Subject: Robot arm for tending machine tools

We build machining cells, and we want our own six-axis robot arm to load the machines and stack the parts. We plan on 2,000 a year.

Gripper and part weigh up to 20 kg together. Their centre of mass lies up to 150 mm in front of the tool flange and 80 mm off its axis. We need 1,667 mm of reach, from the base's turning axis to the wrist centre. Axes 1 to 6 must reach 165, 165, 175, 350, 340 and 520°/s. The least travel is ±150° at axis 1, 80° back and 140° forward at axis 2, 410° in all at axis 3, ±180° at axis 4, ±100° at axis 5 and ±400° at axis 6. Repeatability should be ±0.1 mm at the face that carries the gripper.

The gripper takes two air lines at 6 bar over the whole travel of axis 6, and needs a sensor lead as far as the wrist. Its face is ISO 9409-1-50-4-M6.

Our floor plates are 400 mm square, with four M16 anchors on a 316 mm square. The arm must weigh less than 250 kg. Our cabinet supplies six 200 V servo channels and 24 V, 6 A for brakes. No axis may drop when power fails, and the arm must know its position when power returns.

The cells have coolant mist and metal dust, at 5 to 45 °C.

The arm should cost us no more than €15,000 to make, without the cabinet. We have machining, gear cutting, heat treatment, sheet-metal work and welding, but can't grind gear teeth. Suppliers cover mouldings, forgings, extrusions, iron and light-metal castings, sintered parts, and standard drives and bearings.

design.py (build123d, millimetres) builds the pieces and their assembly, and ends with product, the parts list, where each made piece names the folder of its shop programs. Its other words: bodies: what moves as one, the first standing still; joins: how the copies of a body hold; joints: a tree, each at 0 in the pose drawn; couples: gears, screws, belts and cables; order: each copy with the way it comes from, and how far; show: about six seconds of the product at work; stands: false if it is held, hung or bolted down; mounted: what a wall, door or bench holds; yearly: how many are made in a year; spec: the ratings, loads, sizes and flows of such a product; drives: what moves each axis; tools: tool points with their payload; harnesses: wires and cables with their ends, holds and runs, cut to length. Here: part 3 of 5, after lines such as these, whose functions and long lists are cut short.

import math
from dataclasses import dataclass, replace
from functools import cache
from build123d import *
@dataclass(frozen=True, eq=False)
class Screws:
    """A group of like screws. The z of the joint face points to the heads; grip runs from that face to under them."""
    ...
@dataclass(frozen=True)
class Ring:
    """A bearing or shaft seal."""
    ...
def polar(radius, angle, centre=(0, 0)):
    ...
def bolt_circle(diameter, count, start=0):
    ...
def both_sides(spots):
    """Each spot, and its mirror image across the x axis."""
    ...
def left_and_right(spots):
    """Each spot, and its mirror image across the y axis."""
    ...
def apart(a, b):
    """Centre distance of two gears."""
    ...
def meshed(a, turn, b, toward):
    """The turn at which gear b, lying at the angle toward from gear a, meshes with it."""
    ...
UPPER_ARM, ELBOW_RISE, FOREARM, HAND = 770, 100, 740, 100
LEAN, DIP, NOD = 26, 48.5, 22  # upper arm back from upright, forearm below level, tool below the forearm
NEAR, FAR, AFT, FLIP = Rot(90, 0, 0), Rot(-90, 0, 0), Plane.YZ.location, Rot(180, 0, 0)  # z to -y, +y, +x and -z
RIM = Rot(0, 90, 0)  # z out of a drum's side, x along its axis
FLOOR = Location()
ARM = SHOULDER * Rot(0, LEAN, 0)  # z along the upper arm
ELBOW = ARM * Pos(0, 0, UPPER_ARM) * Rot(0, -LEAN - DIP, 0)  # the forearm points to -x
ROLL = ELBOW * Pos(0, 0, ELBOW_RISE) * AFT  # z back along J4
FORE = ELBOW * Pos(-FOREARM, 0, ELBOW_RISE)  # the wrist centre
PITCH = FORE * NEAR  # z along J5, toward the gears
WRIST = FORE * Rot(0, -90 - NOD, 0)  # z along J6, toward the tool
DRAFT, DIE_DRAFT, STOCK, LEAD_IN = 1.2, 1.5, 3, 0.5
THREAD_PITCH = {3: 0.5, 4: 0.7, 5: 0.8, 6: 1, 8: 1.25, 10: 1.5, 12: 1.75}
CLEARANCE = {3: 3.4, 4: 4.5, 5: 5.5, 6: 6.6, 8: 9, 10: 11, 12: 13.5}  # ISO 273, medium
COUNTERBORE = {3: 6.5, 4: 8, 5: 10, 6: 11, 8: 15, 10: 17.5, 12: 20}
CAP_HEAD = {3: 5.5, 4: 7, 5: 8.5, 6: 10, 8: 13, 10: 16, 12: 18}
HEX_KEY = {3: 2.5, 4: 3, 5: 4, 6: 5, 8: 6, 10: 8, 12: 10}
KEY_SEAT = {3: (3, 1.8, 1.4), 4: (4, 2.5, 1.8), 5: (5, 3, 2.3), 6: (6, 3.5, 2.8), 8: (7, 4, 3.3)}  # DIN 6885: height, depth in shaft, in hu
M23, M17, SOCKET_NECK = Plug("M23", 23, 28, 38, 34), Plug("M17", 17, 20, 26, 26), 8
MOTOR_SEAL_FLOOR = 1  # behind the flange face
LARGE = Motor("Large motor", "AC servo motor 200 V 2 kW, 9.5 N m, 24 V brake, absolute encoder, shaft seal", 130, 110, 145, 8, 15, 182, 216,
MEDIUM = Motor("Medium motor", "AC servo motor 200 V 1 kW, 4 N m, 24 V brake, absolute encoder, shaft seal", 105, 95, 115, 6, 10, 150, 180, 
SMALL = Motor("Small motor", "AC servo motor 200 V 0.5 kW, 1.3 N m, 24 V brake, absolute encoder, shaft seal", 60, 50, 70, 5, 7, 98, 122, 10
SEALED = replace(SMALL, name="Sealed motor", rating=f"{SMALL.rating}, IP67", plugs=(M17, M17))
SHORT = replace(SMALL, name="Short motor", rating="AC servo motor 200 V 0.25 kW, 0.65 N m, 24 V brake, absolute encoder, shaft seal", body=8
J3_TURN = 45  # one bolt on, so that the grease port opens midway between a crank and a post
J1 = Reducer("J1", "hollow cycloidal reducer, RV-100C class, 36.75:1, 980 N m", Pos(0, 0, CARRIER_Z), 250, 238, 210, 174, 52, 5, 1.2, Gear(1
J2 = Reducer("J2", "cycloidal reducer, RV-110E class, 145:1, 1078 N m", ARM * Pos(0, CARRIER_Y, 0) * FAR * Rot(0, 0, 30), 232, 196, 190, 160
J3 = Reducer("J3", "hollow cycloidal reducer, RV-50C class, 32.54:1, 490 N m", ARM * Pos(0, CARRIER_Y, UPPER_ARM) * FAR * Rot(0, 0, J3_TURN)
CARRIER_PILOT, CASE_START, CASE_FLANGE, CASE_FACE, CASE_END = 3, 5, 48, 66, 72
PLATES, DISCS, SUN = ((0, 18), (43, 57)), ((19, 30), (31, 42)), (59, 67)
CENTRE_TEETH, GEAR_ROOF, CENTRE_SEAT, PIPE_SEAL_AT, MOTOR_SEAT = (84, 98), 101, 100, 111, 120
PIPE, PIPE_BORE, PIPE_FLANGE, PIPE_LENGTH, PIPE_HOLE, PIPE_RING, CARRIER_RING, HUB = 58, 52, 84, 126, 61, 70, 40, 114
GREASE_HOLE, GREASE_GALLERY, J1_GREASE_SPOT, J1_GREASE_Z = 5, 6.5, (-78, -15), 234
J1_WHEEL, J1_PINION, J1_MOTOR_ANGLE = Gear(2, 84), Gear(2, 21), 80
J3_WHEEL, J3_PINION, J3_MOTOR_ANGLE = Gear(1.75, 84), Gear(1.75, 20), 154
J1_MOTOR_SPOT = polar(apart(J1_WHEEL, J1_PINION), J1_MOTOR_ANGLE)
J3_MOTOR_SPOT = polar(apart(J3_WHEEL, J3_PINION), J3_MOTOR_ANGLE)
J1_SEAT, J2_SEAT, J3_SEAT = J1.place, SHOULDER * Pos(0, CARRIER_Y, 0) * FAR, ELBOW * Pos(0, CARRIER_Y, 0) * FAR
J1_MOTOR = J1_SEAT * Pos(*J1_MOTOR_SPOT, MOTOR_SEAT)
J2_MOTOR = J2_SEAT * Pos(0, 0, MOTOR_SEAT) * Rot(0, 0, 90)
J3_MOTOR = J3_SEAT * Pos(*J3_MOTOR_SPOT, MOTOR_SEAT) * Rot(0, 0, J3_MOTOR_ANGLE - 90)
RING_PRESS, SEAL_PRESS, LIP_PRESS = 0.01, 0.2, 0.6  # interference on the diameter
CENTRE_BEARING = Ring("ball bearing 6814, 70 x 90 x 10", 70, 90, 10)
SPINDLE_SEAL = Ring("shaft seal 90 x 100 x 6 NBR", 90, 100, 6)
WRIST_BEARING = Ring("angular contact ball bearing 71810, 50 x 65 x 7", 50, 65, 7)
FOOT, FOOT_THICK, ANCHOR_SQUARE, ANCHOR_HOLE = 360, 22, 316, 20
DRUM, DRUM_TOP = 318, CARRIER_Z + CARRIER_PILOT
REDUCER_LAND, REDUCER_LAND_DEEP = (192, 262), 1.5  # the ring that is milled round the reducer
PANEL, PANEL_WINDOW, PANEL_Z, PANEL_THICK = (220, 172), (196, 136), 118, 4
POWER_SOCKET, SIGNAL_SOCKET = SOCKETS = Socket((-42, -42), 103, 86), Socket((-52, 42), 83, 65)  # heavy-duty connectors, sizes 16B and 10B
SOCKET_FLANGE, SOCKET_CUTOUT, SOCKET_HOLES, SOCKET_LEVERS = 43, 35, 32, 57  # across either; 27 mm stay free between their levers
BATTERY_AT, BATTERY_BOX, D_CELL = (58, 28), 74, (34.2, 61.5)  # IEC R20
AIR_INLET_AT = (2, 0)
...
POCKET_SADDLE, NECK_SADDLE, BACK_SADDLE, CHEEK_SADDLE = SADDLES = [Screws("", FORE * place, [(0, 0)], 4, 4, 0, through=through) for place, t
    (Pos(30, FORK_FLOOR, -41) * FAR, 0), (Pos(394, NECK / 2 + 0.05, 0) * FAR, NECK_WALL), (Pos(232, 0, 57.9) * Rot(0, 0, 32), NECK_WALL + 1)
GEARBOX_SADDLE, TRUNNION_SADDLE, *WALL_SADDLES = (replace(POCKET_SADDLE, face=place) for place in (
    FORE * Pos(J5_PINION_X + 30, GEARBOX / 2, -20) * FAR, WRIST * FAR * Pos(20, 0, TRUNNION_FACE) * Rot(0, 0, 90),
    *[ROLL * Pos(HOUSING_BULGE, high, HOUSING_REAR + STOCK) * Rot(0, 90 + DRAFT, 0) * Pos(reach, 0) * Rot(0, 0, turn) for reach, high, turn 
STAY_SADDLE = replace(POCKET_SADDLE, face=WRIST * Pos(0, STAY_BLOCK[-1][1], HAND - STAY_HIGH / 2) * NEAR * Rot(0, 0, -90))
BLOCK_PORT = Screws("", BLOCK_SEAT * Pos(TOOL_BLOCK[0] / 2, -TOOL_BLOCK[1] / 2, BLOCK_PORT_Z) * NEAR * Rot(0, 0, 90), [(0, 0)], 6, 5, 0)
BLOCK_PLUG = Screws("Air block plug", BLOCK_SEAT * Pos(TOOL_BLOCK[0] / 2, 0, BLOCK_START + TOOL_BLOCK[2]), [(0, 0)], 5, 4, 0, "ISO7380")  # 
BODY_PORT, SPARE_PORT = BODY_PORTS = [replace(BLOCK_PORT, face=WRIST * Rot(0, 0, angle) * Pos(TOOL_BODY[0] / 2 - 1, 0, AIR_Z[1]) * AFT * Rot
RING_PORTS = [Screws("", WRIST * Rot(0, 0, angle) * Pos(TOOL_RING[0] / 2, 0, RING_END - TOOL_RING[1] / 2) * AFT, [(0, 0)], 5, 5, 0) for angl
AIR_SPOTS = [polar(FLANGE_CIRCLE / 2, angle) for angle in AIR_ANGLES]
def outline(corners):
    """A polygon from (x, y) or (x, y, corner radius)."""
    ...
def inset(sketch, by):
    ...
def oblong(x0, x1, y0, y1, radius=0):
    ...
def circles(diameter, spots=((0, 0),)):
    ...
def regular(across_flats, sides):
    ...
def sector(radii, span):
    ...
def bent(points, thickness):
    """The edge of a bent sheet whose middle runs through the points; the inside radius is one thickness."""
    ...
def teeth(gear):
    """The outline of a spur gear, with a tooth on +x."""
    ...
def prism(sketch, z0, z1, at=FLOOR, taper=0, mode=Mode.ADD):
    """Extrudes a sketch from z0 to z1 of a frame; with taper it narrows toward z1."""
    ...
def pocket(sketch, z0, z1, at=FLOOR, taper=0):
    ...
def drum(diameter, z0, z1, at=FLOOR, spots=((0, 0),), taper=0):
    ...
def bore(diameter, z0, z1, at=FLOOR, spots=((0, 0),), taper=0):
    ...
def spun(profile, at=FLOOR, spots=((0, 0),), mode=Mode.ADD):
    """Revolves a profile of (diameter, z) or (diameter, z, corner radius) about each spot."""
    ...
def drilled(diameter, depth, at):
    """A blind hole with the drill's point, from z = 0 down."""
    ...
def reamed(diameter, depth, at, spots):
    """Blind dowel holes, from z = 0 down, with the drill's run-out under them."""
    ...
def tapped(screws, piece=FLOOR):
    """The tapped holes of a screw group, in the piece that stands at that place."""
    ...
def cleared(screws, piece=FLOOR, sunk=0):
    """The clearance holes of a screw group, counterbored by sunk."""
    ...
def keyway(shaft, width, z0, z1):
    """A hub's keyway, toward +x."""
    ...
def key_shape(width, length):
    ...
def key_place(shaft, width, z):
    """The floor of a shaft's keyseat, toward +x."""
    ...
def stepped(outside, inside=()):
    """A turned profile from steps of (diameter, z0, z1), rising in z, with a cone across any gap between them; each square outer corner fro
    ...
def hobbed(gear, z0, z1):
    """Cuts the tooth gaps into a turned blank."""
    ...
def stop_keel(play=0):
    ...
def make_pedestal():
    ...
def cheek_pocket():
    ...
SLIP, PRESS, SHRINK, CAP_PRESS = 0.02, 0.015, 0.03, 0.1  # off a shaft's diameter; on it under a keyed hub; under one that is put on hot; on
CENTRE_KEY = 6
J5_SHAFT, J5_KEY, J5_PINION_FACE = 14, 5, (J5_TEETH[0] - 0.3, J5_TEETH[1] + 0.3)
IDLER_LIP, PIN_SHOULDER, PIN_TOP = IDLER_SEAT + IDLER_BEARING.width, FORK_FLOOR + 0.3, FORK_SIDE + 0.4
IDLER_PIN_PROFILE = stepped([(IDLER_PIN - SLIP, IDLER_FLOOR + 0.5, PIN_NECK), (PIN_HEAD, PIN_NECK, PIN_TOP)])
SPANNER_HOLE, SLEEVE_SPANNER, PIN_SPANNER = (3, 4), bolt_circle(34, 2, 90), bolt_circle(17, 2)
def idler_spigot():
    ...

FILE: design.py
def make_idler_pin():
    with BuildPart() as pin:
        spun(IDLER_PIN_PROFILE)
        pocket(circles(PIN_HEAD) - idler_spigot(), IDLER_FLOOR, PIN_SHOULDER)
        cleared(IDLER_SCREW, IDLER_PIN_AXIS, sunk=PIN_TOP - IDLER_FLOOR - IDLER_SCREW.grip)
        for spot in PIN_SPANNER:
            drilled(*SPANNER_HOLE, Pos(*spot, PIN_TOP))
    return pin.part


WRIST_COLLAR = WRIST_SEAT + WRIST_BEARING.width
JOURNAL = [(TRUNNION_PILOT - SLIP, WRIST_SIDE - 4, WRIST_SIDE), (WRIST_BEARING.bore, WRIST_SIDE, WRIST_COLLAR)]
J5_WHEEL_PROFILE = stepped([*JOURNAL, (55, WRIST_COLLAR, J5_TEETH[0]), (J5_WHEEL.tip, *J5_TEETH)])
TRUNNION_PROFILE = stepped([JOURNAL[0], (WRIST_BEARING.bore, WRIST_SIDE, WRIST_COLLAR + WRIST_SHIM), (55, WRIST_COLLAR + WRIST_SHIM, TRUNNION_FACE)],
                           [(GROMMET_HOLE, WRIST_SIDE - 4, TRUNNION_FACE)])


def make_j5_wheel():
    with BuildPart() as wheel:
        spun(J5_WHEEL_PROFILE)
        cleared(J5_WHEEL_SCREWS, WRIST * NEAR, sunk=8)
        bore(WHEEL_DOWEL[0], WRIST_SIDE, J5_TEETH[1], spots=WHEEL_DOWELS)
        hobbed(J5_WHEEL, *J5_TEETH)
    return wheel.part


def make_trunnion():
    with BuildPart() as trunnion:
        spun(TRUNNION_PROFILE)
        cleared(TRUNNION_SCREWS, WRIST * FAR, sunk=4)
        tapped(TRUNNION_SADDLE, WRIST * FAR)
    return trunnion.part


ADAPTER_PROFILE = stepped([(WRIST_PILOT - SLIP, WRIST_FRONT - 2, WRIST_FRONT + 0.2), (WAVE, WRIST_FRONT + 0.2, WAVE_FACE)],
                          [(SHORT.pilot, WRIST_FRONT - 2, WAVE_FACE - 4), (WAVE_SPIGOT, WAVE_FACE - 4, WAVE_FACE)])


def make_j6_motor_plate():
    with BuildPart() as plate:
        spun(ADAPTER_PROFILE)
        cleared(WAVE_SCREWS, WRIST)
        tapped(J6_MOTOR_SCREWS, WRIST)
    return plate.part


FLANGE_PROFILE = stepped([(FLANGE_PILOT - SLIP, WAVE_OUT - 3, WAVE_OUT), (FLANGE, WAVE_OUT, HAND)], [(0, WAVE_OUT - 3, HAND - 6), (FLANGE_RECESS, HAND - 6, HAND)])
DOWEL_SPOT, DOWEL_SLIP_HOLE = [(FLANGE_CIRCLE / 2, 0)], FLANGE_DOWEL + 0.03


def make_tool_flange():
    with BuildPart() as flange:
        spun(FLANGE_PROFILE)
        cleared(FLANGE_SCREWS, WRIST, sunk=5)
        tapped(TOOL_SCREWS, WRIST)
        bore(FLANGE_DOWEL, WAVE_OUT, HAND, spots=DOWEL_SPOT)
    return flange.part


UPPER_SEAT_END = UPPER_SEAT + UPPER_BEARING.width  # the upper bearing centres the plate on the body, and is shut in between them
TOOL_PLATE_PROFILE = stepped([(TOOL_PLATE[0], HAND, BODY_START)], [(TOOL_COLLAR + 2, HAND, UPPER_SEAT - 0.2), (UPPER_BEARING.outside, UPPER_SEAT - 0.2, BODY_START)])
TOOL_BODY_PROFILE = stepped([(TOOL_BODY[0], BODY_START, BODY_END)], [(UPPER_BEARING.outside, BODY_START, UPPER_SEAT_END), (TOOL_RELIEF, UPPER_SEAT_END, UPPER_SEAT_END + 1.5),
                            (TOOL_BORE, UPPER_SEAT_END + 1.5, LOWER_SEAT - 1.5), (TOOL_RELIEF, LOWER_SEAT - 1.5, LOWER_SEAT), (LOWER_BEARING.housing, LOWER_SEAT, BODY_END)])
TOOL_RING_PROFILE = stepped([(TOOL_COLLAR, BODY_END, BODY_END + RING_GAP), (TOOL_RING[0], BODY_END + RING_GAP, RING_END)], [(FLANGE_RECESS, BODY_END, RING_END)])
TOOL_SPINDLE_PROFILE = stepped([(FLANGE_RECESS - SLIP, HAND - 4, HAND), (TOOL_COLLAR, HAND, UPPER_SEAT), (UPPER_BEARING.journal, UPPER_SEAT, UPPER_SEAT_END), (TOOL_LAND, UPPER_SEAT_END, LOWER_SEAT - BEARING_FLOAT),
                                (LOWER_BEARING.bore - SLIP, LOWER_SEAT - BEARING_FLOAT, BODY_END), (FLANGE_RECESS - SLIP, BODY_END, BODY_END + 4)], [(TOOL_HOLLOW, HAND - 4, BODY_END + 4)])
TOOL_GROOVES = [*[(SEAL_FLOOR, z) for z in SEAL_Z], *[(AIR_FLOOR, z) for z in AIR_Z]]
CROSS_HOLES = [Rot(0, 0, angle) * Pos(AIR_FLOOR / 2, 0, z) * AFT for angle, z in zip(AIR_ANGLES, AIR_Z)]
DOWEL_SLIP_DEEP = 7
PLATE_FLAT = TOOL_FLAT - 0.2  # the air block seats on the body alone


def make_adapter_spindle():
    with BuildPart() as spindle:
        spun(TOOL_SPINDLE_PROFILE)
        for floor, z in TOOL_GROOVES:
            pocket(circles(TOOL_COLLAR) - circles(floor), z - GROOVE / 2, z + GROOVE / 2)
        cleared(TOOL_SCREWS, WRIST, sunk=BODY_END - HAND - TOOL_SCREWS.grip)
        reamed(DOWEL_SLIP_HOLE, DOWEL_SLIP_DEEP, Pos(0, 0, HAND) * FLIP, DOWEL_SPOT)
        tapped(RING_SCREWS, WRIST)
        for spot, mouth in zip(AIR_SPOTS, CROSS_HOLES):
            drilled(AIR_PASSAGE, BODY_END - mouth.position.Z + 2, Pos(*spot, BODY_END))
            drilled(CROSS_HOLE, (AIR_FLOOR - FLANGE_CIRCLE) / 2, mouth)
        bore(AIR_RING_SEAT[0], BODY_END - AIR_RING_SEAT[1], BODY_END, spots=AIR_SPOTS)
    return spindle.part


def make_adapter_plate():
    with BuildPart() as plate:
        spun(TOOL_PLATE_PROFILE)
        bore(FOOT, PLATE_FLAT, TOOL_PLATE[0], Rot(0, 0, BLOCK_ANGLE) * AFT)
        cleared(PLATE_SCREWS, WRIST, sunk=TOOL_PLATE[1] - PLATE_SCREWS.grip)
        tapped(STAY_SCREWS, WRIST)
    return plate.part


def make_adapter_body():
    with BuildPart() as body:
        spun(TOOL_BODY_PROFILE)
        bore(FOOT, 0, 5, WRIST.inverse() * BLOCK_SCREWS.face)
        for port in BODY_PORTS:
            bore(14, 0, 5, WRIST.inverse() * port.face)
        for screws in (PLATE_SCREWS, BLOCK_SCREWS, *BODY_PORTS):
            tapped(screws, WRIST)
        for port in (BLOCK_SCREWS, *BODY_PORTS):
            bore(CROSS_HOLE, (TOOL_BORE - TOOL_BODY[0]) / 2, 0, WRIST.inverse() * port.face)
    return body.part


def make_adapter_ring():
    with BuildPart() as ring:
        spun(TOOL_RING_PROFILE)
        cleared(RING_SCREWS, WRIST, sunk=RING_END - BODY_END - RING_SCREWS.grip)
        tapped(GRIPPER_THREADS, WRIST)
        bore(FLANGE_DOWEL, BODY_END, RING_END, spots=DOWEL_SPOT)
        for spot, port in zip(AIR_SPOTS, RING_PORTS):
            drilled(AIR_PASSAGE, RING_GAP + TOOL_RING[1] / 2 + 2, Pos(*spot, BODY_END) * FLIP)
            drilled(CROSS_HOLE, (TOOL_RING[0] - FLANGE_CIRCLE) / 2, WRIST.inverse() * port.face)
            tapped(port, WRIST)
    return ring.part


DOG_PROFILE = stepped([(DOG - SLIP, 0, DOG_LENGTH)], [(CLEARANCE[DOG_SCREW.d], 0, DOG_SCREW.grip), (COUNTERBORE[DOG_SCREW.d], DOG_SCREW.grip, DOG_LENGTH)])
ARC_SPACER_PROFILE = stepped([(20, 0, CASING_Y - SHOULDER_ARC_Y)], [(CLEARANCE[8], 0, CASING_Y - SHOULDER_ARC_Y)])


def make_stop_dog():
    with BuildPart() as dog:
        spun(DOG_PROFILE)
    return dog.part


def make_arc_spacer():
    with BuildPart() as spacer:
        spun(ARC_SPACER_PROFILE)
    return spacer.part


# ======== Milled and plate pieces

# The dog strikes 25 mm above the lug's root. J1's peak torque (17 kN) leaves it elastic; in a crash at full speed (610 J) it bends
# by some 40 degrees under 29 to 42 kN, which loads the keel with 150 MPa and a screw with 20 kN, and the block is then changed
STOP_SIDE = left_and_right([(STOP_BAR[1] / 2, 0), (STOP_BAR[1] / 2, STOP_BAR[2], 3), (STOP_LUG / 2, STOP_BAR[2], STOP_ROOT), (STOP_LUG / 2, STOP_TOP - DRUM_TOP, 2)])


def make_stop_block():
    with BuildPart() as block:
        prism(outline(STOP_SIDE), -STOP_BAR[0] / 2, STOP_BAR[0] / 2, AFT)
        prism(stop_keel(KEEL_PLAY), -KEEL_DEEP, 0)
        chamfer(block.faces().sort_by(Axis.Z)[0].edges(), LEAD_IN)
        cleared(STOP_SCREWS, STOP_SCREWS.face)
    return block.part


def air_block_side():
    return oblong(0, TOOL_BLOCK[0], BLOCK_START, BLOCK_START + TOOL_BLOCK[2], 1.5)


BLOCK_DRILLINGS = [(BLOCK_PORT.face, CROSS_HOLE, TOOL_BLOCK[1] / 2), (BLOCK_PLUG.face, AIR_PASSAGE, BLOCK_START + TOOL_BLOCK[2] - BLOCK_PORT_Z + 2), (BLOCK_SCREWS.face * FLIP, CROSS_HOLE, TOOL_BLOCK[0] / 2)]


def make_air_block():
    with BuildPart() as block:
        prism(air_block_side(), -TOOL_BLOCK[1] / 2, TOOL_BLOCK[1] / 2, NEAR)
        cleared(BLOCK_SCREWS, BLOCK_SEAT, sunk=TOOL_BLOCK[0] - BLOCK_SCREWS.grip)
        tapped(BLOCK_PORT, BLOCK_SEAT)
        tapped(BLOCK_PLUG, BLOCK_SEAT)
        for mouth, d, deep in BLOCK_DRILLINGS:
            drilled(d, deep, BLOCK_SEAT.inverse() * mouth)
        bore(AIR_RING_SEAT[0], 0, AIR_RING_SEAT[1], BLOCK_SEAT.inverse() * BLOCK_SCREWS.face)
    return block.part


def stay_slot():  # takes the end of the stay sleeve
    return Pos(*STAY_SPOT) * key_shape(STAY_SLEEVE[0] + 0.2, 16)


def make_stay_block():
    with BuildPart() as block:
        prism(outline(STAY_BLOCK), HAND - STAY_HIGH, HAND)
        pocket(stay_slot(), HAND - STAY_HIGH, HAND)
        cleared(STAY_SCREWS, WRIST, sunk=STAY_HIGH - STAY_SCREWS.grip)
        tapped(STAY_SADDLE, WRIST)
    return block.part


def make_shoulder_arc():
    with BuildPart() as plate:
        prism(sector(SHOULDER_ARC, SHOULDER_ARC_SPAN), SHOULDER_ARC_SCREWS.grip - ARC_THICK, SHOULDER_ARC_SCREWS.grip)
        cleared(SHOULDER_ARC_SCREWS, SHOULDER_ARC_SCREWS.face)
        bore(SMALL_HOLE, 0, SHOULDER_ARC_SCREWS.grip, spots=[SHOULDER_ARC_HOLE])
    return plate.part


def make_elbow_arc():
    with BuildPart() as plate:
        prism(sector(ELBOW_ARC, ELBOW_ARC_SPAN), 0, ARC_THICK, Pos(*ELBOW_ARC_CENTRE))
        cleared(ELBOW_ARC_SCREWS, ELBOW_ARC_SCREWS.face)
    return plate.part


SIDE_COVER_OUTLINE = both_sides([(FORK_NOSE, FORK_HIGH, 42), (BOX_END, FORK_HIGH, 12), (FACET_END, FACET_HIGH, 8)])
GASKET_HOLE = 4.2


def make_cover_gasket():
    with BuildPart() as gasket:
        prism(outline(SIDE_COVER_OUTLINE), 0, GASKET)
        pocket(cheek_pocket(), 0, GASKET)
        bore(GASKET_HOLE, 0, GASKET, spots=SIDE_COVER_SPOTS)
    return gasket.part


def make_side_cover():
    with BuildPart() as cover:
        prism(outline(SIDE_COVER_OUTLINE), GASKET_SQUEEZED, NEAR_COVER_SCREWS.grip)
        cleared(NEAR_COVER_SCREWS, NEAR_COVER_SCREWS.face)
        tapped(NEAR_COVER_PLUGS, NEAR_COVER_SCREWS.face)
    return cover.part


def make_connector_panel():
    with BuildPart() as panel:
        with BuildSketch():
            RectangleRounded(*PANEL, 5)
            for socket in SOCKETS:
                with Locations(socket.at):
                    RectangleRounded(socket.cutout, SOCKET_CUTOUT, 2, mode=Mode.SUBTRACT)
            with Locations(BATTERY_AT):
                RectangleRounded(BATTERY_BOX + 1, BATTERY_BOX + 1, 16, mode=Mode.SUBTRACT)
            with Locations(AIR_INLET_AT):
                Circle(8.2, mode=Mode.SUBTRACT)
        extrude(amount=PANEL_THICK)
        cleared(PANEL_SCREWS, PANEL_FACE)
        for screws in (SOCKET_SCREWS, BATTERY_SCREWS, PANEL_EARTH):
            tapped(screws, PANEL_FACE)
    return panel.part


# ======== Bent sheet

def flange(a, b, height, thickness, at):
    """Folds a flange up from the edge a to b of a flat that lies on z = 0, left of that edge."""
    along = (Vector(b) - Vector(a))
    edge = at * Plane(a, x_dir=along.cross(Vector(0, 0, 1)), z_dir=-along).location
    prism(bent([(-1, thickness / 2), (1.5 * thickness, thickness / 2), (1.5 * thickness, height)], thickness), -0.6 * thickness, 0.6 * thickness - along.length, edge)


def make_cable_guard():
    x0, x1, top = GUARD_WINDOW
    face = WALL_FACE * Pos(0, 0, 2) * FLIP
    corners = [(x, -z) for x, z in GUARD]
    with BuildPart() as guard:
        prism(outline(corners), 0, 2, face)
        pocket(oblong(x0, x1, 300, top, 2), 0, 2, WALL_FACE)
        for k in (1, 2):
            flange(corners[k + 1], corners[k], GUARD_DEEP, 2, face)
        cleared(CLAMP_SCREWS)
        cleared(GUARD_SCREW)
        bore(SMALL_HOLE, 0, 2, WALL_FACE, [GUARD_HOLE])
    return guard.part

def make_harness_clamp():
    x0, x1, _ = GUARD_WINDOW
    with BuildPart() as clamp:
        prism(bent([(38, WALL_Y - 3), (x0 + 2, WALL_Y - 3), (x0 + 2, CLAMP_FRONT), (x1, CLAMP_FRONT), (x1, WALL_Y - 3), (144, WALL_Y - 3)], 2), CLAMP_Z[0], CLAMP_Z[2])
        pocket(outline([(WALL_Y - 13, 380), (WALL_Y - 13, CLAMP_Z[1], 6), (CLAMP_FRONT - 5, CLAMP_Z[1]), (CLAMP_FRONT - 5, 380)]), 0, 200, AFT)
        cleared(CLAMP_SCREWS)
        bore(4, 0, 5, WALL_FACE, [(45, 395)])
        for way in (-1, 1):  # for the cable tie
            pocket(key_shape(2.5, 8), -CLAMP_FRONT - 2, 2 - CLAMP_FRONT, NEAR * Pos(CLAMP_TIE[0] + 8 * way, CLAMP_TIE[1]))
    return clamp.part


def make_harness_cover():
    rise = math.tan(math.radians(COVER_LIFT))
    middle = COVER_Y - COVER_THICK / 2
    with BuildPart() as cover:
        side = [(middle - rise * (COVER_KNEES[0] - COVER_Z[0]), COVER_Z[0]), (middle, COVER_KNEES[0]), (middle, COVER_KNEES[1]), (middle - rise * (COVER_Z[1] - COVER_KNEES[1]), COVER_Z[1])]
        prism(bent(side, COVER_THICK), -COVER_WIDE / 2, COVER_WIDE / 2, AFT)
        fillet(cover.edges().filter_by(GeomType.LINE).sort_by(SortBy.LENGTH)[:4], COVER_CORNER)
        for screws in (COVER_SCREWS, VALVE_PLATE_SCREWS, LOWER_STRAP_SCREWS, UPPER_STRAP_SCREWS):
            cleared(screws, ARM)
    return cover.part


def make_cable_strap():
    wide, deep, band = STRAP
    with BuildPart() as strap:
        prism(bent(left_and_right([(-41, -1), (-wide / 2, -1), (-wide / 2, -deep)]), 2), -band / 2, band / 2, NEAR)
        bore(CLINCH_SHANK, -2, 0, spots=LOWER_STRAP_SCREWS.spots)
    return strap.part


def tongue_bracket(side, screws):
    """A bracket with a foot for two screws and a notched tongue for cable ties."""
    top = side[-1][1]
    with BuildPart() as bracket:
        prism(bent(side, screws.grip), -15, 15, NEAR)
        for way in (-1, 1):
            pocket(oblong(*sorted((way * 7, way * 20)), top - 22, top - 6, 2), 0, 40, AFT)
        cleared(screws, screws.face)
    return bracket.part


def make_tie_bracket():
    return tongue_bracket(TIE_BRACKET, J4_TIE_SCREWS)


def make_waist_tie_bracket():
    return tongue_bracket(WAIST_TIE_BRACKET, J1_TIE_SCREWS)


def make_valve_plate():
    with BuildPart() as plate:
        with BuildSketch(Plane.XY.offset(COVER_THICK)):
            RectangleRounded(*VALVE_PLATE[:2], 4)
        extrude(amount=VALVE_PLATE[2])
        cleared(VALVE_PLATE_SCREWS, VALVE_PLATE_SCREWS.face)
        bore(6, 0, VALVE_PLATE_SCREWS.grip, spots=VALVE_PLATE_HOLES)
        tapped(VALVE_SCREWS, VALVE_PLATE_SCREWS.face)
    return plate.part


def tie_slots(spot, way, apart):
    with BuildSketch() as slots:
        with Locations(*[polar(apart / 2, way + side, spot) for side in (-90, 90)]):
            SlotOverall(10, 4, rotation=way)
    return slots.sketch


def make_cable_bracket():
    outward, inward = FAR * Pos(0, 0, HOUSING_FAR), NEAR * Pos(0, 0, -HOUSING_FAR - BRACKET_THICK)
    with BuildPart() as bracket:
        prism(outline(BRACKET), 0, BRACKET_THICK, inward)
        flange(BRACKET_BROW, BRACKET_PEAK, BRACKET_RIM, BRACKET_THICK, inward)
        flange(BRACKET_PEAK, BRACKET_CHIN, BRACKET_RIM, BRACKET_THICK, inward)
        flange((BRACKET_SHELF[0], BRACKET_FOOT), (BRACKET_SHELF[1], BRACKET_FOOT), BRACKET_SHELF[2], BRACKET_THICK, inward)
        flange((BRACKET_TONGUE[1], -BRACKET_FOOT), (BRACKET_TONGUE[0], -BRACKET_FOOT), BRACKET_TONGUE[2], BRACKET_THICK, outward)
        for opening in (oblong(*BRACKET_WINDOW), circles(BRACKET_EYE, [BRACKET_EYE_AT]), *[tie_slots((x, z), way, 13) for x, z, way in BRACKET_TIES]):
            pocket(opening, 0, BRACKET_THICK, inward)
        pocket(tie_slots(TONGUE_TIE, 90, 20), SHELF_Z, SHELF_Z + BRACKET_THICK)
        bore(COUPLING_THREAD + 0.4, SHELF_Z, SHELF_Z + BRACKET_THICK, spots=COUPLING_SPOTS)
        cleared(BRACKET_SCREWS, ELBOW)
    return bracket.part


def make_io_board():
    with BuildPart() as board:
        with BuildSketch():
            Rectangle(*BOARD[:2])
        extrude(amount=BOARD[2])
        bore(3.2, 0, BOARD[2], spots=BOARD_HOLES)
    return board.part


def make_zero_plate():
    with BuildPart() as plate:
        prism(sector(ZERO_PLATE, (ZERO_ANGLE - ZERO_SPAN / 2, ZERO_ANGLE + ZERO_SPAN / 2)), 0, ZERO_SCREWS.grip)
        cleared(ZERO_SCREWS, ZERO_SCREWS.face)
    return plate.part


def make_zero_mark():
    (long, wide, thick), (line, deep) = ZERO_MARK, ZERO_LINE
    with BuildPart() as mark:
        prism(oblong(-long / 2, long / 2, -wide / 2, wide / 2, 0.5), 0, thick)
        pocket(oblong(-long, long, -line / 2, line / 2), thick - deep, thick)
    return mark.part


def make_rating_plate():
    with BuildPart() as plate:
        with BuildSketch():
            RectangleRounded(*RATING_PLATE[:2], 2)
        extrude(amount=RATING_PLATE[2])
    return plate.part


def make_fork_shield():
    with BuildPart() as shield:
        prism(outline(SHIELD), GASKET_SQUEEZED, SHIELD_SCREWS.grip)
        cleared(SHIELD_SCREWS, SHIELD_SCREWS.face)
    return shield.part


def make_shield_gasket():
    with BuildPart() as gasket:
        prism(outline(SHIELD), 0, GASKET)
        pocket(oblong(*HATCH), 0, GASKET)
        bore(GASKET_HOLE, 0, GASKET, spots=SHIELD_SCREWS.spots)
    return gasket.part


# ======== Bought parts

@cache
def screw(kind, d, length):
    with BuildPart() as part:
        shank = [(0, -length), (d - min(1.2, 0.24 * d), -length), (d, min(0.6, 0.12 * d) - length)]
        if kind == "ISO4762":
            top, key = d, HEX_KEY[d]
            spun([*shank, (d, 0), (CAP_HEAD[d], 0), (CAP_HEAD[d], 0.9 * d), (CAP_HEAD[d] - 0.18 * d, d), (0, d)])
        elif kind == "ISO10642":
            top, key = 0, 0.62 * d
            spun([*shank, (d, -0.62 * d), (2.24 * d, 0), (0, 0)])
        else:
            top, key, head = 0.55 * d, 0.62 * d, (1.9 if d < 6 else 1.75) * d
            spun([*shank, (d, 0), (head, 0), (0.86 * head, top, 0.55 * d), (0, top)])
        pocket(regular(key, 6), top - (0.55 if kind == "ISO4762" else 0.35) * d, top)
    return part.part


def fitted(screws):
    return [screws.face * Pos(*spot, screws.grip) * screw(screws.kind, screws.d, screws.length) for spot in screws.spots]


@cache
def sleeve(outside, inside, height):
    with BuildPart() as part:
        drum(outside, 0, height)
        if inside:
            bore(inside, 0, height)
    return part.part


def race(ring):
    return round(ring.bore + 0.32 * (ring.outside - ring.bore), 1)


def inner_ring(ring):
    return sleeve(race(ring), ring.bore, ring.width)


@cache
def outer_ring(ring):
    land, inside = ring.outside - 0.3 * (ring.outside - ring.bore), race(ring) + 0.04
    with BuildPart() as part:
        spun([(inside, 0.3), (land, 0.3), (land, 0), (ring.outside, 0), (ring.outside, ring.width), (land, ring.width), (land, ring.width - 0.3), (inside, ring.width - 0.3)])
    return part.part


@cache
def lip_seal(ring):
    lip, rim = ring.bore - LIP_PRESS, ring.outside + SEAL_PRESS
    with BuildPart() as part:
        spun([(ring.bore + 1.5, 0), (rim, 0), (rim, ring.width), (ring.outside - 3, ring.width), (ring.outside - 3, 1.5), (ring.bore + 4, 1.5),
              (ring.bore + 2.5, ring.width - 0.5), (lip, ring.width - 0.5), (lip, ring.width - 1.5)])
    return part.part


@cache
def o_ring(inside, cord):
    with BuildPart() as part:
        Torus((inside + cord) / 2, cord / 2)
    return part.part


@cache
def dowel(d, length):
    with BuildPart() as part:
        spun(stepped([(d + 0.01, 0, length)]))  # m6
    return part.part


def diamond_pin(d, length, head):
    """A dowel with a grinding undercut, whose head is relieved to two lands across y, so that it takes up an error of distance along x."""
    x, y = polar(d / 2, 73)
    shank = length - head
    with BuildPart() as pin:
        spun(stepped([(d + 0.01, 0, shank - 0.5), (2 * d / 3, shank - 0.5, shank + 0.5), (d, shank + 0.5, length)]))
        for turn in (0, 180):
            pocket(outline([(0.4 * d, 0), *both_sides([(x, y), (x, d), (d, d)])]), shank, length, Rot(0, 0, turn))
    return pin.part


def parallel_key(keyseat):
    floor, z, width, length = keyseat
    with BuildPart() as part:
        prism(key_shape(width, length), 0, KEY_SEAT[width][0], Pos(floor, 0, z) * AFT)
    return part.part


def grommet(hole):
    return sleeve(GROMMET_HOLE + LIP_PRESS, hole, CAP_WALL)


def end_cap():
    d, deep = END_CAP[0] + SEAL_PRESS, END_CAP[1]
    with BuildPart() as cap:
        spun([(0, 0), (d, 0, 0.5), (d, deep, 0.5), (d - 3, deep), (d - 3, 1.5), (0, 1.5)])
    return cap.part


def lock_nut():
    with BuildPart() as nut:
        spun([(45, 0), (56, 0), (65, 2.5), (65, 8.5), (59, 8.5), (59, 12.3, 2), (45, 12.3)])
        with PolarLocations(32.5, 4):
            Box(5, 6, 30, mode=Mode.SUBTRACT)
    return nut.part


# ---- Servo motors

def motor_layout(motor):
    """Bore of the frame, bearing size, and where stator and brake lie."""
    wall = motor.flange + 3
    brake = (round(motor.body - wall - 0.2 * motor.side), motor.body - wall)
    return round(0.86 * motor.side), Ring("", motor.shaft + 4, 2 * motor.shaft + 10, motor.flange), (wall, brake[0] - 2), brake


def motor_seal_size(motor):
    journal = motor_layout(motor)[1].bore
    return Ring("", journal, journal + 8, 4)


def motor_seal(motor):
    """It lies in the pilot with its lip toward the gears, and keeps their grease from bearing and brake."""
    return Pos(0, 0, MOTOR_SEAL_FLOOR) * FLIP * lip_seal(motor_seal_size(motor))


def motor_sockets(motor):
    """Mouths of the power and the encoder socket; z is the way out."""
    if motor.plugs:
        return Pos(motor.side / 2 + 10, 0, motor.body - 22) * AFT, Pos(max(0.3 * motor.side + 10, 32), 0, max(motor.length - 15, motor.body + 12)) * AFT
    return tuple(Pos(motor.side / 2 + 2, *outlet) * AFT for outlet in motor.outlets)


def motor_frame(motor):
    inside, bearing, stator, brake = motor_layout(motor)
    with BuildPart() as frame:
        prism(oblong(*[way * motor.side / 2 for way in (-1, 1, -1, 1)], 0.11 * motor.side), 0, motor.flange)
        drum(motor.pilot - SLIP, -3, 0)
        prism(regular(motor.side - 2, 8), motor.flange, motor.body)
        if motor.plugs:
            half = motor.plugs[0].d / 2 + 2
            prism(oblong(-half, half, -half, half, 3), -12, 0, motor_sockets(motor)[0])
            drum(motor.plugs[0].thread, 0, SOCKET_NECK, motor_sockets(motor)[0])
        else:
            for mouth in motor_sockets(motor):
                prism(oblong(-7.5, 7.5, -5.5, 5.5), -12, 0, mouth)
        bore(inside, stator[0], brake[1])
        bore(bearing.bore + 1, -3, motor.body)
        bore(motor_seal_size(motor).outside, -3, MOTOR_SEAL_FLOOR)
        for z in (stator[0] - bearing.width, brake[1]):
            bore(bearing.outside, z, z + bearing.width)
        bore(CLEARANCE[motor.screw], 0, motor.flange, spots=bolt_circle(motor.circle, 4, 45))
        spun([(motor.pilot, 0), (motor.pilot + 5.6, 0), (motor.pilot + 5.6, 1.6), (motor.pilot, 1.6)], mode=Mode.SUBTRACT)
    return frame.part


def motor_stator(motor):
    inside, _, (z0, z1), _ = motor_layout(motor)
    gap, winding = motor.side / 2 + 1, 0.12 * motor.side
    with BuildPart() as stator:
        spun([(gap + 4, z0 + 1, 2), (inside - 6, z0 + 1, 2), (inside - 6, z0 + winding), (inside, z0 + winding), (inside, z1 - winding), (inside - 6, z1 - winding),
              (inside - 6, z1, 2), (gap + 4, z1, 2), (gap + 4, z1 - winding), (gap, z1 - winding), (gap, z0 + winding), (gap + 4, z0 + winding)])
    return stator.part


def motor_brake(motor):
    inside, bearing, _, (z0, z1) = motor_layout(motor)
    with BuildPart() as brake:
        drum(inside, z0, z1)
        bore(bearing.bore + 6, z0, z1)
        bore(inside - 10, z0 + 2, z0 + 5.4)
    return brake.part


def motor_bearings(motor, place):
    _, bearing, stator, brake = motor_layout(motor)
    return [place * Pos(0, 0, z) * sleeve(bearing.outside, bearing.bore + 0.04, bearing.width) for z in (stator[0] - bearing.width, brake[1])]


def motor_rotor(motor):
    inside, bearing, (z0, z1), brake = motor_layout(motor)
    with BuildPart() as rotor:
        spun(stepped([(motor.shaft - SLIP, -motor.reach, -6), (bearing.bore, -6, z0 + 0.05), (bearing.bore + 4, z0 + 0.05, brake[1] - 0.05), (bearing.bore, brake[1] - 0.05, motor.body + 6)]))
        drum(motor.side / 2, z0 + 0.12 * motor.side, z1 - 0.12 * motor.side)  # magnets
        drum(inside - 12, brake[0] + 2.2, brake[0] + 5.2)  # brake disc
        drum(0.5 * motor.side, motor.body + 5, motor.body + 6)  # code disc
        prism(key_shape(motor.key - SLIP, motor.reach - 9), 0, KEY_SEAT[motor.key][0], key_place(motor.shaft, motor.key, -motor.reach / 2 - 3))
        bore(rotor_thread(motor)["d"], -motor.reach, rotor_thread(motor)["to"][2])
    return rotor.part


def rotor_thread(motor):
    d = 6 if motor.side > SMALL.side else 3
    return {"male": False, "d": d, "pitch": THREAD_PITCH[d], "from": [0, 0, -motor.reach], "to": [0, 0, 2 * d + 6 - motor.reach]}


def motor_encoder(motor):
    cap = max(0.66 * motor.side, 50)
    with BuildPart() as encoder:
        spun([(cap - 6, motor.body), (cap, motor.body), (cap - 3, motor.length, 6), (0, motor.length), (0, motor.length - 3), (cap - 10, motor.length - 3),
              (cap - 9, motor.body + 10), (8, motor.body + 10), (8, motor.body + 8), (cap - 8, motor.body + 8)])  # cap, with its circuit board
        if motor.plugs:
            prism(oblong(-12, 12, -12, 12, 2), -11, 0, motor_sockets(motor)[1])
            drum(motor.plugs[1].thread, 0, SOCKET_NECK, motor_sockets(motor)[1])
    return encoder.part


@cache
def angled_plug(size):
    """The cable leaves toward +x."""
    d, high, tail = size.d, size.high, size.tail
    with BuildPart() as plug:
        prism(regular(d + 1, 12), 0, 12)
        spun([(0, 0), (d - 2, 0), (d - 2, high + d / 2, 0.3 * d), (0, high + d / 2)])
        spun([(0, 0), (d - 6, 0), (d - 6, tail - 10), (d - 3, tail - 10), (d - 3, tail, 2), (0, tail)], Pos(0, 0, high) * AFT)
        bore(size.thread, 0, SOCKET_NECK + 1)
    return plug.part


def coupling(size):
    """A sealed socket for a round plug, held in a hole by its nut; the wires leave through the gland at its back."""
    with BuildPart() as socket:
        spun([(0, -COUPLING_BACK), (17, -COUPLING_BACK, 3), (17, -12), (COUPLING_THREAD, -12), (COUPLING_THREAD, 0), (0, 0)])
        prism(regular(26, 6), 0, COUPLING_COLLAR)
        drum(size.thread, COUPLING_COLLAR, COUPLING_COLLAR + SOCKET_NECK)
    return socket.part


# ---- Cycloidal reducers

def pin_circle(reducer):
    return reducer.carrier + 10


def crank_spots(reducer, start=0):
    return bolt_circle(2 * apart(reducer.sun, reducer.planet), reducer.cranks, start)


def post_spots(reducer):
    return bolt_circle(reducer.carrier - 48, reducer.cranks, 180 / reducer.cranks)


def reduction(reducer):
    return 1 + reducer.pins * reducer.planet.teeth / reducer.sun.teeth


def reducer_case(reducer, bolts):
    ring, room = pin_circle(reducer), pin_circle(reducer) + 8
    with BuildPart() as case:
        spun([(room, CASE_START), (reducer.body, CASE_START, 1), (reducer.body, CASE_FLANGE), (reducer.flange, CASE_FLANGE, 1), (reducer.flange, CASE_FACE), (reducer.spigot + 5.6, CASE_FACE),
              (reducer.spigot + 5.6, CASE_FACE - 1.6), (reducer.spigot - SLIP, CASE_FACE - 1.6), (reducer.spigot - SLIP, CASE_END, 1), (room, CASE_END),
              (room, PLATES[1][0]), (ring, PLATES[1][0]), (ring, PLATES[0][1]), (room, PLATES[0][1])])
        drum(reducer.pin, PLATES[0][1], PLATES[1][0], spots=bolt_circle(ring, reducer.pins))
        if bolts is J1_CASE_BOLTS:
            tapped(bolts, reducer.place)
        else:
            cleared(bolts, reducer.place)
    return case.part


def grease_ports(reducer):
    """Where grease enters and leaves through the carrier's face."""
    plugs = {J2: HEEL_PLUGS, J3: HEAD_PLUG}.get(reducer)
    return [tuple((reducer.place.inverse() * plugs.face * Pos(*spot)).position)[:2] for spot in plugs.spots] if plugs else [J1_GREASE_SPOT]


def reducer_carrier(reducer, bolts):
    with BuildPart() as carrier:
        for z0, z1 in PLATES:
            drum(reducer.carrier - SLIP, z0, z1)
        drum(reducer.carrier + 6, PLATES[1][0] + 9.05, PLATES[1][1])
        drum(26, PLATES[0][1], PLATES[1][0], spots=post_spots(reducer))
        bore(16.04, 6, PLATES[1][1], spots=crank_spots(reducer))
        bore(PIPE_HOLE if reducer.hollow else 30, 0, PLATES[1][1])
        if reducer.hollow:
            bore(PIPE_FLANGE, 0, 3)
            pocket(circles(PIPE_RING + 5.6) - circles(PIPE_RING), 3, 4.6)
            bore(66.04, PLATES[1][0] + 3, PLATES[1][1])
        else:
            pocket(circles(CARRIER_RING + 5.6) - circles(CARRIER_RING), 0, 1.6)
        bore(bolts.d, 0, PLATES[0][1] - 1, spots=bolts.spots)
        bore(GREASE_HOLE, 0, PLATES[0][1], spots=grease_ports(reducer))
        bore(GREASE_HOLE + 3.8, 0, 1.2, spots=grease_ports(reducer))
    return carrier.part


def main_bearings(reducer):
    return [reducer.place * Pos(0, 0, z) * sleeve(pin_circle(reducer) + 8, reducer.carrier + SLIP, 9) for z in (PLATES[0][1] - 9, PLATES[1][0])]


def main_seal(reducer):
    return reducer.place * Pos(0, 0, CASE_START) * lip_seal(Ring("", reducer.carrier, pin_circle(reducer) + 8, 4))


def cranks(reducer):
    with BuildPart() as crank:
        drum(16, 6.05, SUN[1])
        for way, (z0, z1) in zip((1, -1), DISCS):
            drum(22, z0, z1, spots=[(way * reducer.throw, 0)])
        for z in (DISCS[0][0], DISCS[1][0], PLATES[1][0]):
            drum(28, z - 0.95, z - 0.05)
        prism(teeth(reducer.planet), *SUN, Rot(0, 0, meshed(reducer.sun, 0, reducer.planet, 0)))
    return [reducer.place * Pos(*spot) * crank.part for spot in crank_spots(reducer)]


def cycloid_disc(reducer, level):
    """One lobe fewer than the ring has pins; the two discs are thrown to opposite sides."""
    ring, lobes, way = pin_circle(reducer) / 2, reducer.pins - 1, (1, -1)[level]

    def rim(turn):
        path = Vector(polar(ring, turn)) - Vector(polar(reducer.throw, reducer.pins * turn))
        normal = (Vector(polar(ring, turn)) - Vector(polar(reducer.throw * reducer.pins, reducer.pins * turn))).normalized()
        return (path - normal * (reducer.pin / 2 + 0.08)) * way

    shares = (0, 0.02, 0.05, 0.1, 0.17, 0.26, 0.38, 0.5, 0.62, 0.74, 0.83, 0.9, 0.95, 0.98, 1)
    edges = [Edge.make_spline([rim(360 * (k + share) / lobes) for share in shares]) for k in range(lobes)]
    thrown = Pos(way * reducer.throw, 0)
    with BuildPart() as disc:
        prism(Face(Wire(edges)), *DISCS[level], thrown)
        bore(22.04, *DISCS[level], thrown, crank_spots(reducer))
        bore(31, *DISCS[level], thrown, post_spots(reducer))
        bore(66 if reducer.hollow else 30, *DISCS[level], thrown)
    return disc.part


def reducer_input(reducer):
    with BuildPart() as tube:
        spun(stepped([(66, PLATES[1][0] + 3.05, 80), (78, 80, CENTRE_TEETH[0]), (CENTRE_BEARING.journal, CENTRE_TEETH[0], CENTRE_SEAT + CENTRE_BEARING.width - 0.5)]))
        prism(teeth(reducer.sun), *SUN)
        prism(key_shape(CENTRE_KEY - SLIP, 14), 0, KEY_SEAT[CENTRE_KEY][0], key_place(CENTRE_BEARING.bore, CENTRE_KEY, 92))
        bore(PIPE + 2, 0, MOTOR_SEAT)
    return tube.part


# ---- Wrist gearbox and strain wave unit

def gearbox_case():
    half = GEARBOX / 2
    with BuildPart() as case:
        prism(oblong(-half, half, -half, half, 2), -half, GEARBOX_NECK, AFT)
        drum(GEARBOX_PILOT - SLIP, half, half + 3)
        bore(22.04, -half, half + 3)
        bore(52, -15, 7)
        bore(18.04, 12, GEARBOX_NECK, AFT)
        bore(28.04, GEARBOX_NECK - 18.05, GEARBOX_NECK - 9.95, AFT)
        bore(SMALL.pilot, GEARBOX_NECK - 4, GEARBOX_NECK, AFT)
        for screws in (GEARBOX_SCREWS, J5_MOTOR_SCREWS, GEARBOX_SADDLE):
            tapped(screws, J5_GEARBOX)
    return case.part


def gearbox_output():
    with BuildPart() as output:
        spun([(0, -GEARBOX / 2), (22, -GEARBOX / 2), (22, -14.95), (50, -14.95), (50, -4), (30, -2.6), (22, -6), (22, GEARBOX / 2 + 3), (0, GEARBOX / 2 + 3)])
        bore(J5_SHAFT, -22, GEARBOX)
        keyway(J5_SHAFT, J5_KEY, -10, GEARBOX)
        bore(CLEARANCE[5], -GEARBOX, 0)
    return output.part


def gearbox_input():
    with BuildPart() as pinion:
        spun([(0, -33), (4.6, -33), (7.6, -21.5), (18, -21.5), (18, -18), (28, -18), (28, -10), (18, -10), (18, -6), (0, -6)])
        bore(SMALL.shaft, -SMALL.reach - 0.3, 0)
        keyway(SMALL.shaft, SMALL.key, -SMALL.reach, 0)
    return pinion.part


def wave_case():
    rim = WAVE_FACE + WAVE_FLANGE
    with BuildPart() as case:
        spun([(52, WAVE_FACE - 3), (WAVE_SPIGOT - SLIP, WAVE_FACE - 3), (WAVE_SPIGOT - SLIP, WAVE_FACE), (WAVE, WAVE_FACE), (WAVE, rim, 1), (WAVE_NOSE, rim), (WAVE_NOSE, WAVE_OUT - 1, 1),
              (54.04, WAVE_OUT - 1), (54.04, 85), (62.06, 81), (54.04, 77), (54.04, rim), (52, rim)])
        cleared(WAVE_SCREWS, WRIST)
        bore(STAY_BOLT.d, WAVE_FACE, rim, spots=STAY_BOLT.spots)
    return case.part


def wave_output():
    """Flexspline cup on the inner ring of the crossed roller bearing."""
    with BuildPart() as output:
        spun([(50, WAVE_FACE), (51.6, WAVE_FACE), (51.6, 75), (54, 75), (54, 77.02), (61.96, 81), (54, 84.98), (54, WAVE_OUT), (FLANGE_PILOT, WAVE_OUT), (FLANGE_PILOT, WAVE_OUT - 4), (0, WAVE_OUT - 4), (0, 76), (50, 76)])
        tapped(FLANGE_SCREWS, WRIST)
    return output.part


def wave_generator():
    with BuildPart() as cam:
        drum(49.6, -SHORT.reach - 3, -16)
        drum(20, -16, -6)
        bore(SHORT.shaft, -SHORT.reach, 0)
        keyway(SHORT.shaft, SHORT.key, -SHORT.reach, 0)
        bore(CLEARANCE[3], -30, 0)
    return cam.part


# ---- Connector panel

def heavy_duty_socket(size):
    half, lever = size.holes / 2, SOCKET_LEVERS / 2
    with BuildPart() as socket:
        prism(oblong(-half - 5, half + 5, -SOCKET_FLANGE / 2, SOCKET_FLANGE / 2, 4), 0, 4)
        prism(oblong(5 - half, half - 5, -SOCKET_FLANGE / 2, SOCKET_FLANGE / 2, 4), 4, 29)
        prism(inset(oblong(-size.cutout / 2, size.cutout / 2, -SOCKET_CUTOUT / 2, SOCKET_CUTOUT / 2, 3), 1), -8, 0)  # crimp inserts
        for x in (17 - half, half - 17):  # locking levers on their pivots
            drum(8, -lever, lever, NEAR, [(x, 15)])
            prism(oblong(-lever, lever, 9, 42, 2) - oblong(4 - lever, lever - 4, 0, 38, 2), x - 7, x + 7, AFT)
        pocket(oblong(9 - half, half - 9, -17, 17, 2), 20, 29)
        bore(CLEARANCE[4], 0, 4, spots=left_and_right(both_sides([(half, SOCKET_HOLES / 2)])))
    return socket.part


CELL_SPOTS, CELL_FLOOR = bolt_circle(50.5, 4, 45), 14 - D_CELL[1]


def battery_box():
    half = BATTERY_BOX / 2
    with BuildPart() as box:
        prism(oblong(-half, half, -half, half, 16), CELL_FLOOR - 4, 14)
        prism(oblong(-half - 2, half + 2, -half - 2, half + 2, 18), 0, 4)
        prism(key_shape(16, 102), 0, BATTERY_SCREWS.grip)  # ears
        bore(D_CELL[0] + 0.4, CELL_FLOOR, 14, spots=CELL_SPOTS)
        cleared(BATTERY_SCREWS, BATTERY_SCREWS.face)
        tapped(CAP_SCREW, BATTERY_SCREWS.face)
    return box.part


def battery_cap():
    half = BATTERY_BOX / 2
    with BuildPart() as cap:
        prism(oblong(-half, half, -half, half, 16), 0, CAP_SCREW.grip)
        cleared(CAP_SCREW, CAP_SCREW.face)
    return cap.part


def air_inlet():
    with BuildPart() as inlet:
        drum(16, -20, 0)
        prism(regular(20, 6), 0, 22)
        spun([(0, 20), (17, 20), (17, 56, 5), (0, 56)])
        spun([(0, 0), (15, 0), (15, 16), (11, 18), (11, 27), (8, 28), (10, 33), (7, 40), (0, 40)], Pos(0, 0, 50) * Rot(-35, 0, 0))
        bore(5, -20, 48)
    return inlet.part


def thin_nut(thread=16, height=8):
    with BuildPart() as nut:
        prism(regular(24, 6), 0, height)
        bore(thread, 0, height)
    return nut.part


def clinch_nut():
    with BuildPart() as nut:
        spun([(4, -0.9), (CLINCH_SHANK, -0.9), (CLINCH_SHANK, 0), (7.9, 0), (7.9, 2), (4, 2)])
    return nut.part


SADDLE_HIGH = 4


def tie_saddle():
    with BuildPart() as saddle:
        prism(oblong(-7, 7, -4.5, 4.5, 2), 0, SADDLE_HIGH)
        pocket(oblong(-2.6, 2.6, -5, 5), 1.2, 2.7)
        drum(4, -4, 0)
    return saddle.part


def grease_nipple():
    with BuildPart() as nipple:
        spun([(0, -8), (8, -8), (8, 6), (4.5, 9), (6.5, 12), (4.5, 14), (0, 14)])
        prism(regular(11, 6), 0, 5)
    return nipple.part


# ---- Junction box: a sealed die-cast enclosure

GLANDS = [Rot(0, 0, turn) * Pos(JUNCTION[0] / 2, y, GLAND_HIGH) * AFT for turn, y in ((0, GLAND_APART / 2), (0, -GLAND_APART / 2), (180, 0))]


def junction_plan(margin=0):
    x, y = JUNCTION[0] / 2 + margin, JUNCTION[1] / 2 + margin
    return oblong(-x, x, -y, y, 4 + margin)


def junction_room():
    """The inside, between four corner posts."""
    x, y = JUNCTION[0] / 2, JUNCTION[1] / 2
    corner = [(x - JUNCTION_POST, y - JUNCTION_WALL, 1), (x - JUNCTION_POST, y - JUNCTION_POST, 5), (x - JUNCTION_WALL, y - JUNCTION_POST, 1)]
    return outline(left_and_right(both_sides(corner)))

def junction_box():
    with BuildPart() as box:
        prism(junction_plan(), 0, JUNCTION[2])
        prism(junction_plan(JUNCTION_RIM), JUNCTION[2] - 3, JUNCTION[2])
        pocket(junction_room(), JUNCTION_WALL, JUNCTION[2])
        drum(6, JUNCTION_WALL, BOARD_AT[2], Pos(*BOARD_AT[:2]), BOARD_HOLES)
        for screws in (BOARD_SCREWS, LID_SCREWS):  # blind
            bore(screws.d, screws.grip - screws.length - 1, 0, JUNCTION_BOX.inverse() * screws.face, screws.spots)
        cleared(JUNCTION_SCREWS, JUNCTION_BOX)
        for at in GLANDS:
            bore(16.2, -JUNCTION_WALL, 0, at)
    return box.part


def lid_gasket():
    with BuildPart() as gasket:
        prism(junction_plan(JUNCTION_RIM - 0.5), 0, GASKET)
        pocket(junction_room(), 0, GASKET)
        bore(GASKET_HOLE, 0, GASKET, spots=LID_SCREWS.spots)
    return gasket.part


def junction_lid():
    top = GASKET_SQUEEZED + LID_HIGH
    with BuildPart() as lid:
        prism(junction_plan(JUNCTION_RIM), GASKET_SQUEEZED, top)
        fillet(lid.faces().sort_by(Axis.Z)[-1].edges(), 3)
        pocket(junction_room(), GASKET_SQUEEZED, top - JUNCTION_WALL)
        cleared(LID_SCREWS, LID_SCREWS.face, sunk=LID_HIGH / 2)
    return lid.part


def gland():
    with BuildPart() as part:
        spun([(0, -10), (16, -10), (16, 0), (17, 0), (17, GLAND_LONG - 6), (13, GLAND_LONG), (0, GLAND_LONG)])
        for z0, z1 in ((0, 5), (11, GLAND_LONG - 8)):
            prism(regular(20, 6), z0, z1)
        bore(7, -10, GLAND_LONG)
    return part.part


# ---- Valves and fittings

JACK_SCREWS = Screws("", Pos(0, -VALVE[1] / 2, 36) * NEAR, left_and_right([(23.5, 0)]), 3, 4, 0)  # D-sub, shell size 3
VALVE_SADDLE = Screws("", Pos(-50, 22, VALVE[2]) * Rot(0, 0, 110), [(0, 0)], 4, 4, 0)


def valve_block():
    wide, long, high = VALVE
    with BuildPart() as block:
        prism(oblong(-wide / 2, wide / 2, -long / 2, long / 2, 2), 0, 26)  # manifold
        prism(oblong(-45, 45, long / 2 - (VALVE_Z[1] - VALVE_Z[0]), -long / 2), 0, 20)  # takes air and current from the station before it
        for y in (-22, 0, 22):
            prism(oblong(-wide / 2, wide / 2, 26, high + (2 if y == 0 else 0), 3), -y - 10.3, -y + 10.3, NEAR)
        prism(oblong(-20, 44, -7, 7, 2), high, high + 5)  # pilot valve
        bore(4, high - 2, high + 6, spots=[(-14, 0), (22, 0), (-8, 22), (-8, -22), (30, -22)])
        tapped(JACK_SCREWS)
        tapped(VALVE_SADDLE)
        spots = [(way * 40, way * 22) for way in (-1, 1)]
        bore(CLEARANCE[4], 0, high, spots=spots)
        bore(COUNTERBORE[4], VALVE_SCREWS.grip, high, spots=spots)
    return block.part


def valve_solenoid():
    with BuildPart() as coil:
        prism(oblong(VALVE[0] / 2, VALVE[0] / 2 + 17, -26, 30, 3), 22, VALVE[2] - 2)
        drum(16, VALVE[0] / 2 + 15, VALVE[0] / 2 + 27, AFT, [(-16, 38)])
    return coil.part


def valve_plug():
    with BuildPart() as hood:
        prism(outline(left_and_right([(28, 0), (28, -12, 2), (9, -22, 2), (7, -30)])), -8, 8)
        drum(JACK_SCREWS.d, 0, JACK_SCREWS.length, FAR, JACK_SCREWS.spots)
    return hood.part


def flow_control():
    with BuildPart() as control:
        spun([(0, 0), (14, 0), (14, 8), (19, 8, 1), (19, 26, 1), (16, 27), (19, 28), (19, 42, 1), (14, 43), (14, 48), (21, 48, 1), (21, 60, 2), (8, 60), (8, 64), (0, 64)])
    return control.part


def regulator():
    with BuildPart() as control:
        spun([(0, 0), (14, 0), (14, 34), (19, 34, 1), (19, 52), (16, 54), (20, 56), (20, 72, 2), (11, 73), (12, 82, 1), (6, 88), (0, 88)])
    return control.part


def silencer():
    with BuildPart() as part:
        spun([(0, 0), (11, 0), (11, 6), (16, 6, 1), (16, 36, 2), (0, 36)])
    return part.part


def plugged_fitting():
    with BuildPart() as fitting:
        spun([(0, -SPARE_PORT.length), (SPARE_PORT.d, -SPARE_PORT.length), (SPARE_PORT.d, 0), (11, 0), (11, 12), (13, 12), (13, 20, 3), (0, 20)])
        prism(regular(12, 6), 0, 5)
    return fitting.part


SUPPLY_FITTING, WORK_FITTING, TOOL_FITTING = (18, 36, 22), (9, 10, 12), (11, 14, 34)  # diameter, height of the elbow, length of the tail


@cache
def elbow_fitting(d, high, tail, thread=0):
    """A push-in elbow; the hose leaves toward +x."""
    with BuildPart() as fitting:
        prism(regular(d + 1, 6), 0, 0.4 * high)
        spun([(0, 0), (d, 0), (d, high + d / 2, 0.3 * d), (0, high + d / 2)])
        drum(d - 2, 0, tail, Pos(0, 0, high) * AFT)
        if thread:
            drum(thread, -5, 0)
    return fitting.part


# ======== Where the copies stand

def second_dowel(spots, z):
    """Its x runs along the line between the two."""
    (x0, y0), (x1, y1) = spots
    return ROLL * Pos(x1, y1, z) * Rot(0, 0, math.degrees(math.atan2(y1 - y0, x1 - x0)))


J1_PINION_AT = J1_SEAT * Pos(*J1_MOTOR_SPOT) * Rot(0, 0, meshed(J1_WHEEL, 0, J1_PINION, J1_MOTOR_ANGLE))
J3_PINION_AT = J3_SEAT * Pos(*J3_MOTOR_SPOT) * Rot(0, 0, meshed(J3_WHEEL, LEAN + DIP + J3_TURN, J3_PINION, J3_MOTOR_ANGLE))
COUNTER_TURN = meshed(J4_WHEEL, 0, J4_COUNTER_PINION, COUNTER_ANGLE)
COUNTER_AT = ROLL * Pos(*COUNTER_SPOT) * Rot(0, 0, COUNTER_TURN)
J4_PINION_AT = ROLL * Pos(*J4_MOTOR_SPOT) * Rot(0, 0, meshed(J4_COUNTER_WHEEL, COUNTER_TURN, J4_PINION, J4_MOTOR_ANGLE))
IDLER_TURN = meshed(J5_WHEEL, 90 + NOD, J5_IDLER, IDLER_ANGLE)
IDLER_AT = IDLER_AXIS * Rot(0, 0, IDLER_TURN)
J5_PINION_AT = J5_GEARBOX * Rot(0, 0, meshed(J5_IDLER, IDLER_TURN, J5_PINION, J5_PINION_ANGLE))
LARGE_MOTORS, HOLLOW_JOINTS, CHEEKS = (J1_MOTOR, J2_MOTOR), (J1.place, J3.place), (PITCH, FORE * FAR)
COUPLINGS = [ELBOW * Pos(*spot, SHELF_Z) * FLIP for spot in COUPLING_SPOTS]
PLUGS = {  # where the power and the encoder plug stand
    **{joint: [place * mouth * Rot(0, 0, turn) for mouth, turn in zip(motor_sockets(motor), turns)] for joint, place, motor, turns in (
        ("J1", J1_MOTOR, LARGE, (-90, -160)), ("J2", J2_MOTOR, LARGE, (-120, -160)), ("J3", J3_MOTOR, MEDIUM, (180, 180)), ("J4", J4_MOTOR, SEALED, (40, 75)))},
    "wrist": [place * Pos(0, 0, COUPLING_COLLAR) for place in COUPLINGS],
}
ZERO_MARKS = [  # each with the piece that it is stuck on; x runs along its line, and the lines of a pair meet at the axis' zero
    ("Pedestal", Pos(0, J1.body / 2 + 6, DRUM_TOP - REDUCER_LAND_DEEP) * Rot(0, 0, 90)), ("J1 reducer case", J1.place * Rot(0, 0, 90) * Pos(J1.body / 2, 0, CASE_START + 6) * RIM),
    ("J2 reducer case", J2_SEAT * Rot(0, 0, 180) * Pos(J2.flange / 2, 0, CASE_FLANGE + 6) * RIM), ("Upper arm", ARM * NEAR * Rot(0, 0, 180) * Pos(ARM_HEEL + 3, 0, -ARM_IN) * Rot(0, -DRAFT, 0) * Pos(0, 0, 6) * RIM),
    ("Upper arm", ARM * NEAR * Pos(0, UPPER_ARM + ARM_HEAD, -ARM_IN) * Rot(0, 0, 90) * Rot(0, -DRAFT, 0) * Pos(0, 0, 5) * RIM), ("J3 reducer case", J3_SEAT * Rot(0, 0, -90) * Pos(J3.flange / 2, 0, CASE_FLANGE + 6) * RIM),
    ("J4 cover", ROLL * Pos(SPINDLE_SEAL.outside / 2 + 5, 0, COVER_FRONT) * FLIP), ("Forearm", FORE * Pos(NECK_END - 5, NECK / 2, 0) * FAR),
    ("Forearm", FORE * Pos(FORK_NOSE - 1.5, 0) * Rot(0, 0, 90 - DRAFT) * Pos(FORK_GAP + 5, 0) * FAR), ("Circular spline", WRIST * Pos(0, WAVE / 2 - 5, WAVE_FACE + WAVE_FLANGE) * Rot(0, 0, 90)),
    ("Circular spline", WRIST * Rot(0, 0, 90) * Pos(WAVE_NOSE / 2, 0, WAVE_OUT - 7) * RIM), ("Tool flange", WRIST * Rot(0, 0, 90) * Pos(FLANGE / 2, 0, WAVE_OUT + 5) * RIM),
]
VALVES = [VALVE_FACE * Pos(0, z) for z in VALVE_Z]
VALVE_RIGHT, VALVE_LEFT = VALVES[1] * Pos(VALVE[0] / 2, 0) * AFT, VALVES[1] * Rot(0, 0, 180) * Pos(VALVE[0] / 2, 0) * AFT
SUPPLY_ELBOW, VALVE_PLUG = VALVE_RIGHT * Pos(23, 16) * Rot(0, 0, 105), VALVES[0] * Pos(0, -VALVE[1] / 2, 36)
SADDLE_PLACES = [*[saddle.face for saddle in SADDLES], VALVES[1] * VALVE_SADDLE.face, *[saddle.face for saddle in (GEARBOX_SADDLE, TRUNNION_SADDLE, *WALL_SADDLES, STAY_SADDLE)]]
WORK_ELBOWS = [VALVES[1] * Pos(x, VALVE[1] / 2, 14) * FAR * Rot(0, 0, 245) for x in (-48, -26)]
AIR_RINGS = [place * Pos(0, 0, AIR_RING_SEAT[1] / 2) for place in (BLOCK_SCREWS.face, *[RING_SCREWS.face * Pos(*spot) * FLIP for spot in AIR_SPOTS])]
IO_BOARD = JUNCTION_BOX * Pos(*BOARD_AT)

if __name__ == "__main__":
    assembly = Compound(children=[
        FLOOR * make_pedestal(),  # Pedestal-1
        STOP_SCREWS.face * make_stop_block(),  # Stop block-1
        *fitted(STOP_SCREWS),  # Stop screw
        ZERO_SCREWS.face * make_zero_plate(),  # Zero plate-1
        *fitted(ZERO_SCREWS),  # Zero plate screw
